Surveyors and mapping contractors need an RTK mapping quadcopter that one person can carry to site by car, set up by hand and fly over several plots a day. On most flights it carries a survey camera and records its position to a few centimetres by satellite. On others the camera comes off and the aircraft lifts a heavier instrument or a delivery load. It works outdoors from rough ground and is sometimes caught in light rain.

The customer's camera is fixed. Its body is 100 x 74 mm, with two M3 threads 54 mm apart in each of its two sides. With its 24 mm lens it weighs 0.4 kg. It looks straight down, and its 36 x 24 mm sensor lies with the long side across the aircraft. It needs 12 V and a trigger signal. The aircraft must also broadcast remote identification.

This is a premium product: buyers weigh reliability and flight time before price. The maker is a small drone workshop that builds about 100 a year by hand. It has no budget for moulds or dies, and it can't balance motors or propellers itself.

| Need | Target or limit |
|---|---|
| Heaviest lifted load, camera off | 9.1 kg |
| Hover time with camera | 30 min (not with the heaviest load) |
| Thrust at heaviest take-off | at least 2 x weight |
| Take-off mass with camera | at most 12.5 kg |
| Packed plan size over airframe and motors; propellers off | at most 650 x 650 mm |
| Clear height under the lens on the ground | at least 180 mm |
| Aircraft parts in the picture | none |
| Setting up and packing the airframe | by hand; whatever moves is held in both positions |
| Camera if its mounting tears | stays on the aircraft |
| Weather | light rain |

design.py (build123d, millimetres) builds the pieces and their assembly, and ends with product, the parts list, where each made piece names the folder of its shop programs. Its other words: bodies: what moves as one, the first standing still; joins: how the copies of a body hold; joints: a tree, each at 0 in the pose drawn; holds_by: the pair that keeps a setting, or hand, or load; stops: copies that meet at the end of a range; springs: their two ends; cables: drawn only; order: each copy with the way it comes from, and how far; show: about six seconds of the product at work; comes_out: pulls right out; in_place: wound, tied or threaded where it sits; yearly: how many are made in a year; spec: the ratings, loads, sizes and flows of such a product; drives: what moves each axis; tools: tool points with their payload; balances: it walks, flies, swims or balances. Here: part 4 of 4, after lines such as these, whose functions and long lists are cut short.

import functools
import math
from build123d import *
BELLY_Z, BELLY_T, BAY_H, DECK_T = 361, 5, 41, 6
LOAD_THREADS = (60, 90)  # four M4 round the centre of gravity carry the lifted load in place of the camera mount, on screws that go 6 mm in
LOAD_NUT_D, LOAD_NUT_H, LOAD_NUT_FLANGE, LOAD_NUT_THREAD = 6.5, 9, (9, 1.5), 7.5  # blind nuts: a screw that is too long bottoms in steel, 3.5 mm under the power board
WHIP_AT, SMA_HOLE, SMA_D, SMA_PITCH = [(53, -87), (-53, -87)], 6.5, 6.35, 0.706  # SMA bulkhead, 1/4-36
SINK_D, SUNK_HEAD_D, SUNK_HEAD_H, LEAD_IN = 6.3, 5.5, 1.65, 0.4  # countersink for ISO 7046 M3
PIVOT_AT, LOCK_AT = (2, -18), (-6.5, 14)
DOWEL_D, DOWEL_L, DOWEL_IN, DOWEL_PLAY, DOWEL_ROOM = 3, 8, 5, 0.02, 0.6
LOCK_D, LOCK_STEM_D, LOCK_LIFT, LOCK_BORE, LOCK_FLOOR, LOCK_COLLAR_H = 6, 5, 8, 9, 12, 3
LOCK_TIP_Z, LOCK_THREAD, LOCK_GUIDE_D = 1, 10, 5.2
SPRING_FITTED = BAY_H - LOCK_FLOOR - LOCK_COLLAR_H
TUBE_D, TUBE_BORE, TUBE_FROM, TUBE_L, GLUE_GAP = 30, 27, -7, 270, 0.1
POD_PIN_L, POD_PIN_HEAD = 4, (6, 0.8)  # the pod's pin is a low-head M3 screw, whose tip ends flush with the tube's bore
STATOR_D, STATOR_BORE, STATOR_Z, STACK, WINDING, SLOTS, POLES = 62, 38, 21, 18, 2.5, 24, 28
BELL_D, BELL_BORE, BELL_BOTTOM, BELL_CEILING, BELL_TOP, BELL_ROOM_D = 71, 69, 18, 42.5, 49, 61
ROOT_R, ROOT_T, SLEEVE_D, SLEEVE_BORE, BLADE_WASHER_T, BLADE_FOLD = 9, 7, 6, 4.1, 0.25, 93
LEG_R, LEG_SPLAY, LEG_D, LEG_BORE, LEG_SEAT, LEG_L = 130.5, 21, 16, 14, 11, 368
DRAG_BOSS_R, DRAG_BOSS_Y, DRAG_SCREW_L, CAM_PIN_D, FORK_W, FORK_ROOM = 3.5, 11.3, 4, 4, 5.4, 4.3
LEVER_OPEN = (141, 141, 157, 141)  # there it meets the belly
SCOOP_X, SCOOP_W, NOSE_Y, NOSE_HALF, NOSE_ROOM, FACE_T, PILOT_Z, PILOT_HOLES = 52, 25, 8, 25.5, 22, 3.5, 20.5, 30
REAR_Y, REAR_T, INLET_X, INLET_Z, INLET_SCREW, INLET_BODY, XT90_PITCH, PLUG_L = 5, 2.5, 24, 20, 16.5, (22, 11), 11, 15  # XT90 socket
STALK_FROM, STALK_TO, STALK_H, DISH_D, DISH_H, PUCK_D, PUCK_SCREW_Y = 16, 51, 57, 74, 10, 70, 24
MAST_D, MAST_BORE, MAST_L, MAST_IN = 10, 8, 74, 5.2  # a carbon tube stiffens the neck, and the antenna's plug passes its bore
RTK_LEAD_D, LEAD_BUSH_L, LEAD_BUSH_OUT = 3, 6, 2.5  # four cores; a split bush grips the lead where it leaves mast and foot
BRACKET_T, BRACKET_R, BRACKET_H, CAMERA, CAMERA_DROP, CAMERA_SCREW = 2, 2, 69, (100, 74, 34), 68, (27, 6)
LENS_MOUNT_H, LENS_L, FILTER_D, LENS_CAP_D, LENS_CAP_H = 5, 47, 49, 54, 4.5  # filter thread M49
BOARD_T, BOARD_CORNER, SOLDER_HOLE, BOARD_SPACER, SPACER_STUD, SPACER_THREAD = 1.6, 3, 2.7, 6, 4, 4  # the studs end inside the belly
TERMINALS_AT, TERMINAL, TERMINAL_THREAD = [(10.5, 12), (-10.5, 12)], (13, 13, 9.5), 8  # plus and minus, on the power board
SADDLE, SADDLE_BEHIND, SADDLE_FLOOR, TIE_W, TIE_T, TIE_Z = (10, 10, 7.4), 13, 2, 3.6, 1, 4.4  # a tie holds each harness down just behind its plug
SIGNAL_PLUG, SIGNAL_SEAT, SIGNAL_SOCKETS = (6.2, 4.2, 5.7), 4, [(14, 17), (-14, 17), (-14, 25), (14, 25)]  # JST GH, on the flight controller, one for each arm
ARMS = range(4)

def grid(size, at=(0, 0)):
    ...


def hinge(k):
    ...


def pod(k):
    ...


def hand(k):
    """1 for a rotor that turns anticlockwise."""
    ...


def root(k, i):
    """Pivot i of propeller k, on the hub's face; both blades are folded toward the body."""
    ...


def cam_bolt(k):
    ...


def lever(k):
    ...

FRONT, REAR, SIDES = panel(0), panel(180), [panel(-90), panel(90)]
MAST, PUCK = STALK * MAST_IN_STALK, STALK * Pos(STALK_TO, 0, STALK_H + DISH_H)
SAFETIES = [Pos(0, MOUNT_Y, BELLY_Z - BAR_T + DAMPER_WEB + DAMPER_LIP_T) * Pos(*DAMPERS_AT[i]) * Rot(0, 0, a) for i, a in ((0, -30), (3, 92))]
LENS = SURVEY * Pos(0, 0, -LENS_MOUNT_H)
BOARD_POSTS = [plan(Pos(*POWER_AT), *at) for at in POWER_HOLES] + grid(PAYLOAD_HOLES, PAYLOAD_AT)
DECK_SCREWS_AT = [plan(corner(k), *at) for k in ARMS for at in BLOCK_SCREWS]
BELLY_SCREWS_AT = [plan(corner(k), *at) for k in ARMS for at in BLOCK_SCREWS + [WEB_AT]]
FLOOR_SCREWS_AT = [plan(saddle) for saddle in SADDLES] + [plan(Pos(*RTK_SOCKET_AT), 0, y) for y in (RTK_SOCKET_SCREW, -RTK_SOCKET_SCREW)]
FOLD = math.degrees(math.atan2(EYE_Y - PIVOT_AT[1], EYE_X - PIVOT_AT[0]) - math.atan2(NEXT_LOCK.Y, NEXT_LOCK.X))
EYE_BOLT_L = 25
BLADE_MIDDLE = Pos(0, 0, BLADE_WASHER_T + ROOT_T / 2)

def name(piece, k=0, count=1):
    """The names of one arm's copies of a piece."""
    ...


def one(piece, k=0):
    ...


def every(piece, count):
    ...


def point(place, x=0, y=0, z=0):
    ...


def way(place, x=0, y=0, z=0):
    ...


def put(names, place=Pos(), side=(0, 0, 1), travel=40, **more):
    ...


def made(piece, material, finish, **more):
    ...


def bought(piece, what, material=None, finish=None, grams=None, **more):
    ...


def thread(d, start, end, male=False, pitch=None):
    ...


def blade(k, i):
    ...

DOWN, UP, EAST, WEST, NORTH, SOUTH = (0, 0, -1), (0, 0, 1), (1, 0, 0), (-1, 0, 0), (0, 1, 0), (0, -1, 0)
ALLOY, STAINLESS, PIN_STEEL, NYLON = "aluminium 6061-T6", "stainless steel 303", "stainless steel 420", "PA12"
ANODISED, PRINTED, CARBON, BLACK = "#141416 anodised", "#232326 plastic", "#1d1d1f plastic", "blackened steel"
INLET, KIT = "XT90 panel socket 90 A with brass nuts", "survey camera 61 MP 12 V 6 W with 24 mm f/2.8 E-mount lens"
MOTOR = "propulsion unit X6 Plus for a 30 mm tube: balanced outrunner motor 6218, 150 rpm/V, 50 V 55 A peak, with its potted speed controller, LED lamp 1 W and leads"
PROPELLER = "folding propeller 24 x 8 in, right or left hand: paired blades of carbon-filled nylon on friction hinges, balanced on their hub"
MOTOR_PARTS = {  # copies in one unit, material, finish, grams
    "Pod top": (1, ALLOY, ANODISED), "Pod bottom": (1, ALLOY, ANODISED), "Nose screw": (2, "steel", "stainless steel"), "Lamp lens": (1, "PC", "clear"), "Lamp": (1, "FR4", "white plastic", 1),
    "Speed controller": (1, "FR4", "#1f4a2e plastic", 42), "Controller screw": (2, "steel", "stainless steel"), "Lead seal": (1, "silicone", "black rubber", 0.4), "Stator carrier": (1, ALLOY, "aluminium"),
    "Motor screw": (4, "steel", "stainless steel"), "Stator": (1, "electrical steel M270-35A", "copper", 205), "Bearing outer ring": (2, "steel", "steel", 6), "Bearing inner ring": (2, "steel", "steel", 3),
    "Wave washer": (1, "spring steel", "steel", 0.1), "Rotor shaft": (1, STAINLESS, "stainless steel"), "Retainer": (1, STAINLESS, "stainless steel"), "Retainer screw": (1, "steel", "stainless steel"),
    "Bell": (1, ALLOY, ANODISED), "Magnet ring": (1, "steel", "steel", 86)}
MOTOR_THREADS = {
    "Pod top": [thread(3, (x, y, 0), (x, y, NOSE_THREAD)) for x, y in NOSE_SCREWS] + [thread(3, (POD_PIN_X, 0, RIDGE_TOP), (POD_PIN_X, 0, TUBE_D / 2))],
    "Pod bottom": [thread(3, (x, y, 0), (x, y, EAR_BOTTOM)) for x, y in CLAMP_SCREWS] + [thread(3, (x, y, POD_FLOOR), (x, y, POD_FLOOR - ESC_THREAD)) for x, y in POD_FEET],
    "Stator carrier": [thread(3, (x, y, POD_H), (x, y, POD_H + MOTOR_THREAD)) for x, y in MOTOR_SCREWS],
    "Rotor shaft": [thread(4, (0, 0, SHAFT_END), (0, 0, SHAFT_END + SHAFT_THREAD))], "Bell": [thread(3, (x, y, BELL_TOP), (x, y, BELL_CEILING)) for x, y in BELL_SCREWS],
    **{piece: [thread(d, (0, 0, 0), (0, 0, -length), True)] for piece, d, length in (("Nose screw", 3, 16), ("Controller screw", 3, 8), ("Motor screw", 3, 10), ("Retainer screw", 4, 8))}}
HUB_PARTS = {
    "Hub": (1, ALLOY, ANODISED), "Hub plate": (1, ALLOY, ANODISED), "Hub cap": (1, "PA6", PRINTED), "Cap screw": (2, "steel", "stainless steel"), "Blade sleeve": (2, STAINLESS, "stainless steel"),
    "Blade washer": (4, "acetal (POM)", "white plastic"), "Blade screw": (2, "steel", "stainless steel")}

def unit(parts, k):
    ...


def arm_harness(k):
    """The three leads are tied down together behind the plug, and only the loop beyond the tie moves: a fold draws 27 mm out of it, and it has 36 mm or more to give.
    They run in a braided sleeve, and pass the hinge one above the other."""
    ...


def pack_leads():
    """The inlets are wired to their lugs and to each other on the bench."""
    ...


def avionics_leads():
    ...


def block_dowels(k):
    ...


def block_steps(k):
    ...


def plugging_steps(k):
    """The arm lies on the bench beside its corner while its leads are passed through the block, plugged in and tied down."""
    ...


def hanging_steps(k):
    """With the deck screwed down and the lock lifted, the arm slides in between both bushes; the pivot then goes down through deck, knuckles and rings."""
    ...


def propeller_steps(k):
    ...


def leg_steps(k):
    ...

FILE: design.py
def corner_joints(k):
    """The packs are unplugged before folding. All four arms go part of the way before any goes home, and the first rotor is turned clear of the antenna."""
    n, before = k + 1, (k - 1) % 4 + 1
    return [
        {"name": f"lock {n}", "type": "slide", "on": "frame", "moves": f"lock {n}", "at": point(hinge(k), *LOCK_AT, BAY_H), "axis": UP, "range": [0, LOCK_LIFT]},
        {"name": f"fold {n}", "type": "hinge", "on": "frame", "moves": f"arm {n}", "at": point(hinge(k), *PIVOT_AT, BAY_H / 2), "axis": DOWN, "range": [0, round(FOLD, 1)],
         "after": {f"lock {n}": LOCK_LIFT, f"lock {before}": LOCK_LIFT, f"fold {before}": 102, **({"rotor 1": -40} if k == 0 else {})}, "holds_by": [one("Lock pin", k), one("Arm socket", k)]},
        {"name": f"rotor {n}", "type": "hinge", "on": f"arm {n}", "moves": f"rotor {n}", "at": point(pod(k), 0, 0, STATOR_Z), "axis": way(pod(k), 0, 0, hand(k))},
        *[{"name": f"blade {n}{'ab'[i]}", "type": "hinge", "on": f"rotor {n}", "moves": f"blade {n}{'ab'[i]}", "at": point(root(k, i) * BLADE_MIDDLE), "axis": way(pod(k), 0, 0, hand(k) * (-1, 1)[i]),
           "range": [0, 2 * BLADE_FOLD], "holds_by": [name("Blade washer", k, 4)[2 * i], blade(k, i)]} for i in (0, 1)],
        {"name": f"swivel {n}", "type": "hinge", "on": "frame", "moves": f"bolt {n}", "at": point(cam_bolt(k)), "axis": way(cam_bolt(k), 0, 1), "after": {f"cam {n}": 90},
         "holds_by": [one("Cam nut", k), one("Leg socket", k)]},
        {"name": f"cam {n}", "type": "hinge", "on": f"bolt {n}", "moves": f"cam {n}", "at": point(lever(k)), "axis": way(lever(k), -1), "range": [0, LEVER_OPEN[k]], "holds_by": [one("Cam lever", k), one("Cam washer", k)]}]


def corner_bodies(k):
    # The pivot's roller turns by itself
    def of(*pieces):
        return [copy for piece in pieces for copy in (name(piece, k) if isinstance(piece, str) else name(piece[0], k, piece[1]))]
    n = k + 1
    return {
        f"lock {n}": of("Lock pin", "Knob"),
        f"arm {n}": of("Arm socket", "Pivot", "Pivot spacer", "Pivot roller", ("Pivot screw", 2), "Harness guide", "Arm tube", "Tube pin", "Collar", "Collar pin", "Collar cap", ("Collar screw", 2),
                       "Pod top", "Pod bottom", ("Pod screw", 4), "Pod pin", ("Nose screw", 2), "Lamp lens", "Lamp", "Lead seal", "Speed controller", ("Controller screw", 2),
                       "Stator carrier", ("Motor screw", 4), "Stator", ("Bearing outer ring", 2)),
        f"rotor {n}": of("Bell", "Magnet ring", "Rotor shaft", ("Bearing inner ring", 2), "Wave washer", "Retainer", "Retainer screw", ("Hub screw", 4)) + unit(HUB_PARTS, k),
        f"blade {n}a": [blade(k, 0)], f"blade {n}b": [blade(k, 1)], f"bolt {n}": of("Eye bolt", "Cam nut"), f"cam {n}": of("Cam lever", "Cam pin")}


def corner_joins(k):
    # The leg's socket is drawn at its bore; its cam closes it by 0.05 mm and holds the leg with some 600 N
    pairs = [("Arm tube", "Arm socket", "glue"), ("Tube pin", "Arm socket", "press"), ("Harness guide", "Arm tube", "glue"), ("Collar cap", "Arm tube", "clamp"), ("Collar pin", "Collar", "glue"),
             ("Pod top", "Arm tube", "clamp"), ("Leg socket", "Leg", "clamp"), ("Foot", "Leg", "press"), ("Cam pin", "Cam lever", "press"),
             ("Harness bush", "Hinge block", "glue"), ("Arm plug", "Arm connector", "press"), ("Cable tie", "Tie mount", "tie"),
             ("Lamp", "Lamp lens", "glue"), ("Stator", "Stator carrier", "glue"), ("Magnet ring", "Bell", "glue"), ("Rotor shaft", "Bell", "press"), ("Lead seal", "Pod top", "press")]
    return [*[[one(a, k), one(b, k), how] for a, b, how in pairs], [one("Arm connector", k), "Power board-1", "solder"],
            *[[bush, plate, "press"] for bush, plate in zip(name("Pivot bush", k, 2), ("Belly-1", "Deck-1"))],
            *[[pin, one("Hinge block", k), "press"] for pin in block_dowels(k)], *[[bearing, one("Stator carrier", k), "press"] for bearing in name("Bearing outer ring", k, 2)]]


def all_four(joint, value):
    return {f"{joint} {k + 1}": value for k in ARMS}


FRAME_SCREWS = every("Frame screw", len(BELLY_SCREWS_AT) + len(DECK_SCREWS_AT))

product = {
    "name": "Folding RTK mapping quadcopter",
    "yearly": 100,
    "balances": True,
    "pieces": {
        **{k: v for piece in ("Belly", "Deck", "Hinge block", "Arm socket", "Leg socket", "Strap rail", "Stalk foot", "Carrier", "Cam lever") for k, v in made(piece, ALLOY, ANODISED).items()},
        **{k: v for piece in ("Front panel", "Faceplate", "Rear panel", "Side cover", "Stalk", "Damper bar", "Beacon cover", "Collar", "Collar cap", "Harness bush", "Harness guide",
                               "Terminal guard") for k, v in made(piece, NYLON, PRINTED).items()},
        **{k: v for piece in ("Pivot spacer", "Safety pin") for k, v in made(piece, STAINLESS, "stainless steel").items()},
        **made("Pivot", PIN_STEEL, BLACK), **made("Lock pin", PIN_STEEL, "stainless steel"),
        **made("Hinge guard", "stainless steel 304", BLACK), **made("Camera bracket", "aluminium 5052-H32", "aluminium"),
        **made("Pivot bush", "phosphor bronze", "bronze"), **made("Pivot roller", "acetal (POM)", "black plastic"), **made("Lock spring", "stainless steel 304", "stainless steel"),
        **made("Pack pad", "foam", "black foam"),
        **made("Power board", "FR4", "green"), **made("Payload board", "FR4", "black"),
        **bought("Arm tube", f"twill carbon tube {TUBE_D} x {TUBE_BORE} x {TUBE_L}, cut and drilled to order", "carbon fibre", CARBON, 56),
        **bought("Leg", f"twill carbon tube {LEG_D} x {LEG_BORE} x {LEG_L}", "carbon fibre", CARBON, 27),
        **bought("Mast", f"carbon tube {MAST_D} x {MAST_BORE} x {MAST_L}", "carbon fibre", CARBON, 3.3),
        **bought("Lead bush", f"split rubber cable bush {MAST_BORE} x {RTK_LEAD_D} x {LEAD_BUSH_L}", "rubber", "black rubber", 0.3),
        **bought("Load nut", "blind press-in nut M4, knurled, with flange", "stainless steel 303", "stainless steel", 1.9, threads=[thread(4, (0, 0, 0.2), (0, 0, LOAD_NUT_THREAD))]),
        **bought("Foot", "rubber tube foot 16", "rubber", "black rubber", 8),
        **bought("Knob", "ball knob 20 with neck, M5", "bakelite", "black plastic", 7, threads=[thread(5, (0, 0, 0), (0, 0, LOCK_THREAD))]),
        **{k: v for piece, (_, *known) in MOTOR_PARTS.items() for k, v in bought(piece, MOTOR, *known, **({"threads": MOTOR_THREADS[piece]} if piece in MOTOR_THREADS else {})).items()},
        **{k: v for piece, (_, *known) in HUB_PARTS.items() for k, v in bought(piece, PROPELLER, *known).items()},
        **{k: v for piece in ("Blade CCW", "Blade CW") for k, v in bought(piece, PROPELLER, "carbon fibre", "#2a2b2c plastic", 38).items()},
        **bought("Eye bolt", f"eye bolt M4 x {EYE_BOLT_L}, eye 8 x 4 x 5", "stainless steel 304", "stainless steel", 3.5, threads=[thread(4, (0, 0, 11), (0, 0, EYE_BOLT_L), True)]),
        **bought("Cam washer", "washer DIN 9021 M4", "stainless steel 304", "stainless steel", 0.8), **bought("Cam nut", "ISO10511 M4"), **bought("Cam pin", "ISO2338 4x10"),
        **{k: v for piece in ("Block dowel", "Tube pin", "Collar pin") for k, v in bought(piece, f"ISO2338 {DOWEL_D}x{DOWEL_L}").items()},
        **bought("Pod pin", f"ultra-low-head socket screw, M3 x {POD_PIN_L}", "stainless steel 304", BLACK, threads=[thread(3, (0, 0, 0), (0, 0, -POD_PIN_L), True)]), **bought("Bracket nut", "ISO10511 M3"),
        **{k: v for piece, what in (("Guard screw", "ISO7380 M2.5x6"), ("Plug screw", "ISO4026 M3x6"), ("Faceplate screw", "TAPPING 2.2x6.5"), ("Camera screw", "ISO7380 M3x6"),
                                    ("Stalk screw", "ISO7380 M3x12"), ("Cover screw", "ISO4026 M3x8")) for k, v in bought(piece, what, finish=BLACK).items()},
        **{k: v for piece, length in (("Frame screw", 12), ("Bar screw", 12), ("Inlet screw", 6)) for k, v in bought(
            piece, f"cross-recess countersunk screw ISO 7046, M3 x {length}", "steel", BLACK, threads=[thread(3, (0, 0, -SUNK_HEAD_H), (0, 0, -length), True)]).items()},
        **bought("Leg drag screw", f"ISO7045 M3x{DRAG_SCREW_L}", "PA6", "black plastic"),  # its tip keeps the leg from dropping while the cam is open
        **{k: v for piece, what in (("Pivot screw", "ISO4026 M2x2"), ("Collar screw", "TAPPING 2.9x22"), ("Pod screw", "ISO4762 M3x16"), ("Hub screw", "ISO4762 M3x25"),
                                    ("Leg socket screw", "ISO7380 M3x10"), ("Terminal screw", "ISO7380 M6x10"), ("Terminal guard screw", "ISO7380 M3x8"), ("Floor screw", "ISO7380 M3x6"),
                                    ("Pilot camera screw", "ISO4762 M2x6"), ("Front screw", "ISO7380 M3x12"), ("Panel screw", "ISO7380 M3x8"), ("Rail screw", "ISO7380 M3x8"), ("Antenna screw", "ISO4762 M2.5x8"),
                                    ("Bracket bolt", "ISO7380 M3x16"), ("Board screw", "ISO7380 M3x5"), ("Beacon screw", "TAPPING 2.9x13")) for k, v in bought(piece, what, finish="stainless steel").items()},
        **bought("Pilot camera", "pilot camera 1080p 5 V 1.5 W", "ABS", "black plastic", 22, threads=[thread(2, (x, y, 0), (x, y, -6)) for x, y in grid((PILOT_HOLES, PILOT_HOLES))]),
        **bought("Inlet", INLET, "PA6", "black plastic", 5, threads=[thread(3, (x, 0, -REAR_T), (x, 0, -REAR_T - 4.5)) for x in (INLET_SCREW, -INLET_SCREW)]),
        **bought("Inlet contact", INLET, "brass", "gold", 2.5), **bought("Pack plug", "XT90-S anti-spark plug 90 A", "PA6", "#e8c520 plastic", 12),
        **bought("Pack", "semi-solid lithium-polymer battery 6S 22.2 V 22 Ah 5 C (10 C in bursts), with balance lead", "PVC", "#b9babc plastic", 1950),
        **bought("Strap", "hook-and-loop battery strap 25 x 400 with buckle", "fabric", "black fabric", 12),
        **bought("RTK antenna", "RTK GNSS receiver with compass, CAN, 5 V 1 W", "ABS", "#1b1b1e plastic", 49, threads=[thread(2.5, (0, y, 0), (0, y, 6)) for y in (PUCK_SCREW_Y, -PUCK_SCREW_Y)]),
        **bought("Bulkhead", "SMA bulkhead jack", "brass", "gold", 4, threads=[thread(SMA_D, (0, 0, -2), (0, 0, -12), True, SMA_PITCH)]),
        **bought("Bulkhead nut", "SMA nut 1/4-36", "brass", "gold", 0.4, threads=[thread(SMA_D, (0, 0, 0), (0, 0, -2), False, SMA_PITCH)]),
        **bought("Whip", "whip antenna 2.4 GHz, SMA", "TPE", "black plastic", 14, threads=[thread(SMA_D, (0, 0, 0), (0, 0, -5), False, SMA_PITCH)]),
        **bought("Damper", "hollow rubber ball damper 17.5 x 14, 45 Shore A, 2 N/mm", "rubber", "#2c2c2e rubber", 2.3), **bought("R-clip", "R-clip 1.1 for 3 mm pin", "stainless steel 304", "stainless steel", 0.5, flexible=True),
        **bought("Camera", KIT, "magnesium", "#1e1e20 paint", 243, threads=[thread(3, (i * CAMERA[0] / 2, y, CAMERA_SCREW[1]), (i * (CAMERA[0] / 2 - 5), y, CAMERA_SCREW[1])) for i in (1, -1) for y in (CAMERA_SCREW[0], -CAMERA_SCREW[0])]),
        **bought("Lens", KIT, "aluminium", "#17171a paint", 162), **bought("Lens cap", f"snap-on front cap {FILTER_D} mm", "PC", "#1e1e20 plastic", 8),
        **{k: v for piece, what, grams in (("Arm connector", "XT60PW-F board socket 60 A", 4.5), ("Arm plug", "XT60 cable plug 60 A", 4.5), ("Payload socket", "XT30U-F board socket 15 A", 1),
                                           ("Payload plug", "XT30U cable plug 15 A", 1)) for k, v in bought(piece, what, "PA6", "#e8c520 plastic", grams).items()},
        **bought("Signal plug", "JST GH cable plug, 4 poles, 1 A", "PA6", "white plastic", 0.1), **bought("Ring lug", "tubular cable lug M6 for 8 AWG", "copper", "tin", 6),
        **bought("Lug sleeve", "adhesive-lined heat-shrink sleeve 12 to 4, 125 C", "rubber", "black rubber", 0.3),
        **bought("Terminal washer", "conical contact washer NF E25-511 Z, M6", "spring steel", "zinc steel", 0.8),
        **bought("Tie mount", "screw-down cable tie mount for M3", "PA6", "white plastic", 0.6), **bought("Cable tie", f"cable tie {TIE_W} x 100", "PA6", "black plastic", 0.3),
        **bought("Antenna socket", "JST GH extension socket, 4 poles, on its CAN lead", "PA6", "white plastic", 2),
        **bought("Supply terminal", "press-fit power terminal M6, 25 pins, 250 A", "brass", "tin", 13, threads=[thread(6, (0, 0, TERMINAL[2]), (0, 0, TERMINAL[2] - TERMINAL_THREAD))]),
        **bought("Board spacer", f"hexagon standoff M3 x {BOARD_SPACER}, male and female, stud {SPACER_STUD} long", "brass", "nickel", 1.1,
                 threads=[thread(3, (0, 0, 0), (0, 0, -SPACER_STUD), True), thread(3, (0, 0, BOARD_SPACER), (0, 0, BOARD_SPACER - SPACER_THREAD))]),
        **bought("Controller tape", "double-sided damping tape 44 x 58 x 2", "foam", "grey foam", 2),
        **bought("Flight controller", "flight controller on its carrier, three damped IMUs and two barometers, 5 V 4 W", "aluminium", "#d9661a paint", 75),
        **bought("Radio", "control and video radio 2.4 GHz, 12 V 4 W", "aluminium", "dark grey paint", 68), **bought("Service socket", "USB-C panel socket with lead", "PA6", "steel", 3),
        **bought("Beacon", "remote identification transmitter, position by CAN, 5 V 0.5 W", "ABS", "black plastic", 16), **bought("Grommet", "cable grommet 7 x 2", "rubber", "black rubber", 0.3)},
    "bodies": {"frame": ["Belly-1"], "lens cap": ["Lens cap-1"], **{body: parts for k in ARMS for body, parts in corner_bodies(k).items()}},
    # Steel screws in metal threads are set with medium thread-locker, and the pins of socket and collar with the tubes' epoxy.
    "joins": [
        *[join for k in ARMS for join in corner_joins(k)],
        # The plugs are held by their sprung contacts and pull out by hand
        *[[one(a, i), one(b, i), how] for i in (0, 1) for a, b, how in (("Pack plug", "Inlet", "press"), ("Pack pad", "Pack", "glue"), ("R-clip", "Safety pin", "snap"))],
        *[[plug, "Flight controller-1", "press"] for plug in every("Signal plug", len(SIGNAL_SOCKETS))], ["Signal plug-5", "Antenna socket-1", "press"], ["Payload plug-1", "Payload socket-1", "press"],
        ["Payload socket-1", "Payload board-1", "solder"], *[[terminal, "Power board-1", "press"] for terminal in every("Supply terminal", 2)],
        *[[one("Lug sleeve", i), one("Ring lug", i), "glue"] for i in (0, 1)], *[[nut, "Belly-1", "press"] for nut in every("Load nut", 4)],
        ["Mast-1", "Stalk foot-1", "glue"], ["Stalk-1", "Mast-1", "glue"], ["Stalk-1", "Stalk foot-1", "glue"], ["Lead bush-1", "Mast-1", "press"], ["Lead bush-1", "Stalk foot-1", "press"],
        # The straps are drawn tight and closed by hook and loop
        *[[one("Strap", i), one("Pack", i // 2), "tie"] for i in range(4)],
        *[[one("Strap", i), one("Strap rail", i // 2 * 2 + j), "tie"] for i in range(4) for j in (0, 1)],
        *[[one("Damper", i), other, "snap"] for i in range(6) for other in (one("Damper bar", i // 2), "Carrier-1")],
        ["Safety pin-1", "Damper-1", "press"], ["Safety pin-2", "Damper-4", "press"],
        *[[socket, "Belly-1", "glue"] for socket in every("Service socket", 2)],
        ["Controller tape-1", "Belly-1", "glue"], ["Flight controller-1", "Controller tape-1", "glue"], ["Beacon-1", "Beacon cover-1", "glue"], ["Grommet-1", "Belly-1", "snap"]],
    "joints": [*[joint for k in ARMS for joint in corner_joints(k)],
               {"name": "lens cap", "type": "slide", "on": "frame", "moves": "lens cap", "at": point(LENS, 0, 0, -LENS_L), "axis": DOWN, "range": [0, 30], "comes_out": True, "holds_by": ["Lens cap-1", "Lens-1"]}],
    "stops": [stop for k in ARMS for stop in (
        {"joint": f"lock {k + 1}", "at": 0, "between": [one("Lock pin", k), one("Hinge block", k)]}, {"joint": f"lock {k + 1}", "at": LOCK_LIFT, "between": [one("Lock pin", k), "Deck-1"]},
        {"joint": f"fold {k + 1}", "at": 0, "between": [one("Arm socket", k), one("Hinge block", k)]})],
    "springs": [{"copy": one("Lock spring", k), "from": ["frame", point(hinge(k), *LOCK_AT, BAY_H)], "to": [f"lock {k + 1}", point(hinge(k), *LOCK_AT, BAY_H - SPRING_FITTED)]} for k in ARMS],
    # Direct drive, 0.064 N m for each ampere. Hover takes 3,060 rpm and 0.8 N m, the full payload 4,100 rpm and 1.45 N m; 6,000 rpm gives 107 N a rotor.
    "drives": [{"joint": f"rotor {k + 1}", "by": [one("Stator", k), one("Magnet ring", k)], "rated": 1.6, "peak": 3.5, "speed": 36000, "brake": False} for k in ARMS],
    "tools": [{"on": "Belly-1", "at": [0, 0, BELLY_Z], "payload_kg": 9.1}],
    # Supply: two 6S 22 Ah packs in series, 44.4 V, through the XT90 inlets and 8 AWG leads to the power board's screw terminals: 28 A in hover, 67 A with the full payload, 220 A for 3 s.
    # Such a burst warms the XT90 contacts by some 25 K; the flight controller holds the mean current to their 90 A.
    # The packs have no cut-off, which would drop the aircraft, and no fuse is common to all; the flight controller lands when their voltage is low.
    # 44.4 V, 25 A (55 A peak) to each speed controller: a shunt, a 60 A fuse that breaks 3 kA, an XT60 connector, and a red and a black 12 AWG lead through hinge and tube.
    # Three phase leads go on to the stator, two to the lamp. The grey lead of each arm brings PWM and CAN from the flight controller.
    # The motors have no brakes or encoders; the radio's kill command disarms them, and the plugs cut the supply.
    # Four converters on the power board have a fuse each, straight from the packs, and limit their own current:
    # 5 V 2 A, twice, to the flight controller, which feeds the service sockets and two CAN ports, each with its own current limit:
    # one to the RTK antenna, through the socket at the bay's edge and the mast; one to the beacon (red, black and a grey CAN pair), which broadcasts the position that it is sent.
    # 12 V 2 A to the radio alone, which feeds the pilot camera and the two whips.
    # 12 V 2 A to the payload board alone, which passes power, trigger and exposure signal to the camera.
    "cables": [*[c for k in ARMS for c in arm_harness(k)], *pack_leads(), *avionics_leads()],
    "order": [
        put("Belly-1"), put(every("Pivot bush", 8)[::2]), put(every("Load nut", 4)), put("Grommet-1"), put(every("Bulkhead", 2)), put(every("Bulkhead nut", 2), side=DOWN), put(every("Service socket", 2)),
        put(every("Leg socket", 4), side=DOWN), put(every("Leg socket screw", 16)),
        *[step for k in ARMS for step in ({"group": f"block {k + 1}", "steps": block_steps(k)}, put(f"@block {k + 1}", travel=50))],
        put(FRAME_SCREWS[:len(BELLY_SCREWS_AT)], side=DOWN),
        {"group": "beacon", "steps": [put("Beacon cover-1"), put("Beacon-1", side=(0, -1, 0.01), path=[[0, -8, 0], [0, 0, 30]])]}, put("@beacon", side=DOWN), put(every("Beacon screw", 2)),
        {"group": "nose", "steps": [put("Faceplate-1"), put("Pilot camera-1", side=SOUTH), put(every("Pilot camera screw", 4), side=NORTH), put("Front panel-1", side=SOUTH),
                                    put(every("Faceplate screw", 4)[:2], side=EAST, travel=10), put(every("Faceplate screw", 4)[2:], side=WEST, travel=10)]}, put("@nose", travel=60),
        put("Rear panel-1", travel=60), put("Radio-1"), put(every("Front screw", 4)), put(every("Panel screw", 2)),
        *[put([one("Inlet", i), *name("Inlet contact", i, 2)], side=NORTH) for i in (0, 1)], put(every("Inlet screw", 4), side=SOUTH), put(every("Board spacer", len(BOARD_POSTS))),
        {"group": "power", "steps": [put("Power board-1"), put(every("Arm connector", 4)), put(every("Supply terminal", 2))]}, put("@power"),
        {"group": "payload", "steps": [put("Payload board-1"), put("Payload socket-1", side=DOWN)]}, put("@payload"), put(every("Board screw", len(BOARD_POSTS) - 1)),
        put("Terminal guard-1"), put("Terminal guard screw-1"),
        *[step for i in (0, 1) for step in ({"group": f"lug {i + 1}", "steps": [put(one("Ring lug", i)), put(one("Lug sleeve", i), side=SOUTH, travel=15)]}, put(f"@lug {i + 1}"))],
        put(every("Terminal washer", 2)), put(every("Terminal screw", 2)), put("Controller tape-1"), put("Flight controller-1"),
        put(every("Tie mount", 4)), put("Antenna socket-1"), put(every("Floor screw", len(FLOOR_SCREWS_AT))),
        *[step for k in ARMS for step in plugging_steps(k)],
        put(every("Lock pin", 4), travel=60), put(every("Lock spring", 4), travel=60),
        {"group": "deck", "steps": [put("Deck-1"), put(every("Pivot bush", 8)[1::2], side=DOWN)]}, put("@deck"), put(FRAME_SCREWS[len(BELLY_SCREWS_AT):]), put(every("Knob", 4)),
        *[step for k in ARMS for step in hanging_steps(k)],
        put(every("Strap rail", 4)), put(every("Rail screw", 14)),
        # The antenna's plug goes down the mast and out through the foot on the bench, and is plugged in at the open side of the bay.
        {"group": "antenna", "steps": [put("Stalk foot-1"), put("Mast-1", MAST, travel=15), put("Stalk-1", MAST, travel=MAST_L), put("RTK antenna-1"), put(every("Antenna screw", 2), side=DOWN, travel=15),
                                       put("Lead bush-1", MAST, DOWN, 12)]},
        put("@antenna"), put(every("Stalk screw", 2), travel=20),
        put("Signal plug-5", path=[[0, 0, 8], [30, 0, 0]]), *[put(one("Side cover", i), SIDES[i], NORTH, 30) for i in (0, 1)], put(every("Cover screw", 4), side=DOWN),
        *[step for k in ARMS for step in leg_steps(k)], put(every("Whip", 2), side=DOWN),
        *[step for i in range(3) for step in ({"group": f"bar {i + 1}", "steps": [put(one("Damper bar", i)), put(name("Damper", i, 2), side=DOWN), *([put(one("Safety pin", i))] if i < 2 else [])]},
                                              put(f"@bar {i + 1}", side=DOWN))], put(every("Bar screw", 6), side=DOWN),
        {"group": "mount", "steps": [put("Carrier-1"), put("Camera bracket-1", side=DOWN), put(every("Bracket bolt", 5), side=DOWN), put(every("Bracket nut", 5))]},
        put("@mount", side=DOWN), *[put(one("R-clip", i), SAFETIES[i], EAST, 15) for i in (0, 1)],
        put(["Camera-1", "Lens-1"], side=DOWN, travel=60), put(every("Camera screw", 4)[:2], side=EAST, travel=12), put(every("Camera screw", 4)[2:], side=WEST, travel=12),
        put("Lens cap-1", side=DOWN), put("Payload plug-1", side=DOWN, travel=20),
        *[step for k in ARMS for step in propeller_steps(k)],
        put(every("Pack pad", 2)), put(every("Pack", 2)), {"put": every("Strap", 4), "in_place": "threaded"}, put(every("Pack plug", 2), side=SOUTH)],
    "show": [
        {"move": all_four("lock", LOCK_LIFT), "seconds": 0.3}, {"move": all_four("fold", 75), "seconds": 1}, {"move": all_four("fold", 0), "seconds": 1}, {"move": all_four("lock", 0), "seconds": 0.3},
        {"move": {f"blade {k + 1}{i}": BLADE_FOLD for k in ARMS for i in "ab"}, "seconds": 1}, {"light": True, "seconds": 0.3}, {"move": all_four("rotor", 1800), "seconds": 3, "steady": True}],
    "spec": {
        "grams": 10700,
        "volts": 44.4, "watts": 1250, "run_hours": 0.5,
        "loads": [{"on": one("Bell", k), "newtons": 116, "way": way(pod(k), 0, 0, 1), "at": point(pod(k), 0, 0, BELL_TOP)} for k in ARMS]
        + [{"on": one("Load nut", i), "newtons": 49, "way": DOWN, "at": [x, y, BELLY_Z]} for i, (x, y) in enumerate(grid(LOAD_THREADS))]},  # the lifted load at full thrust
}
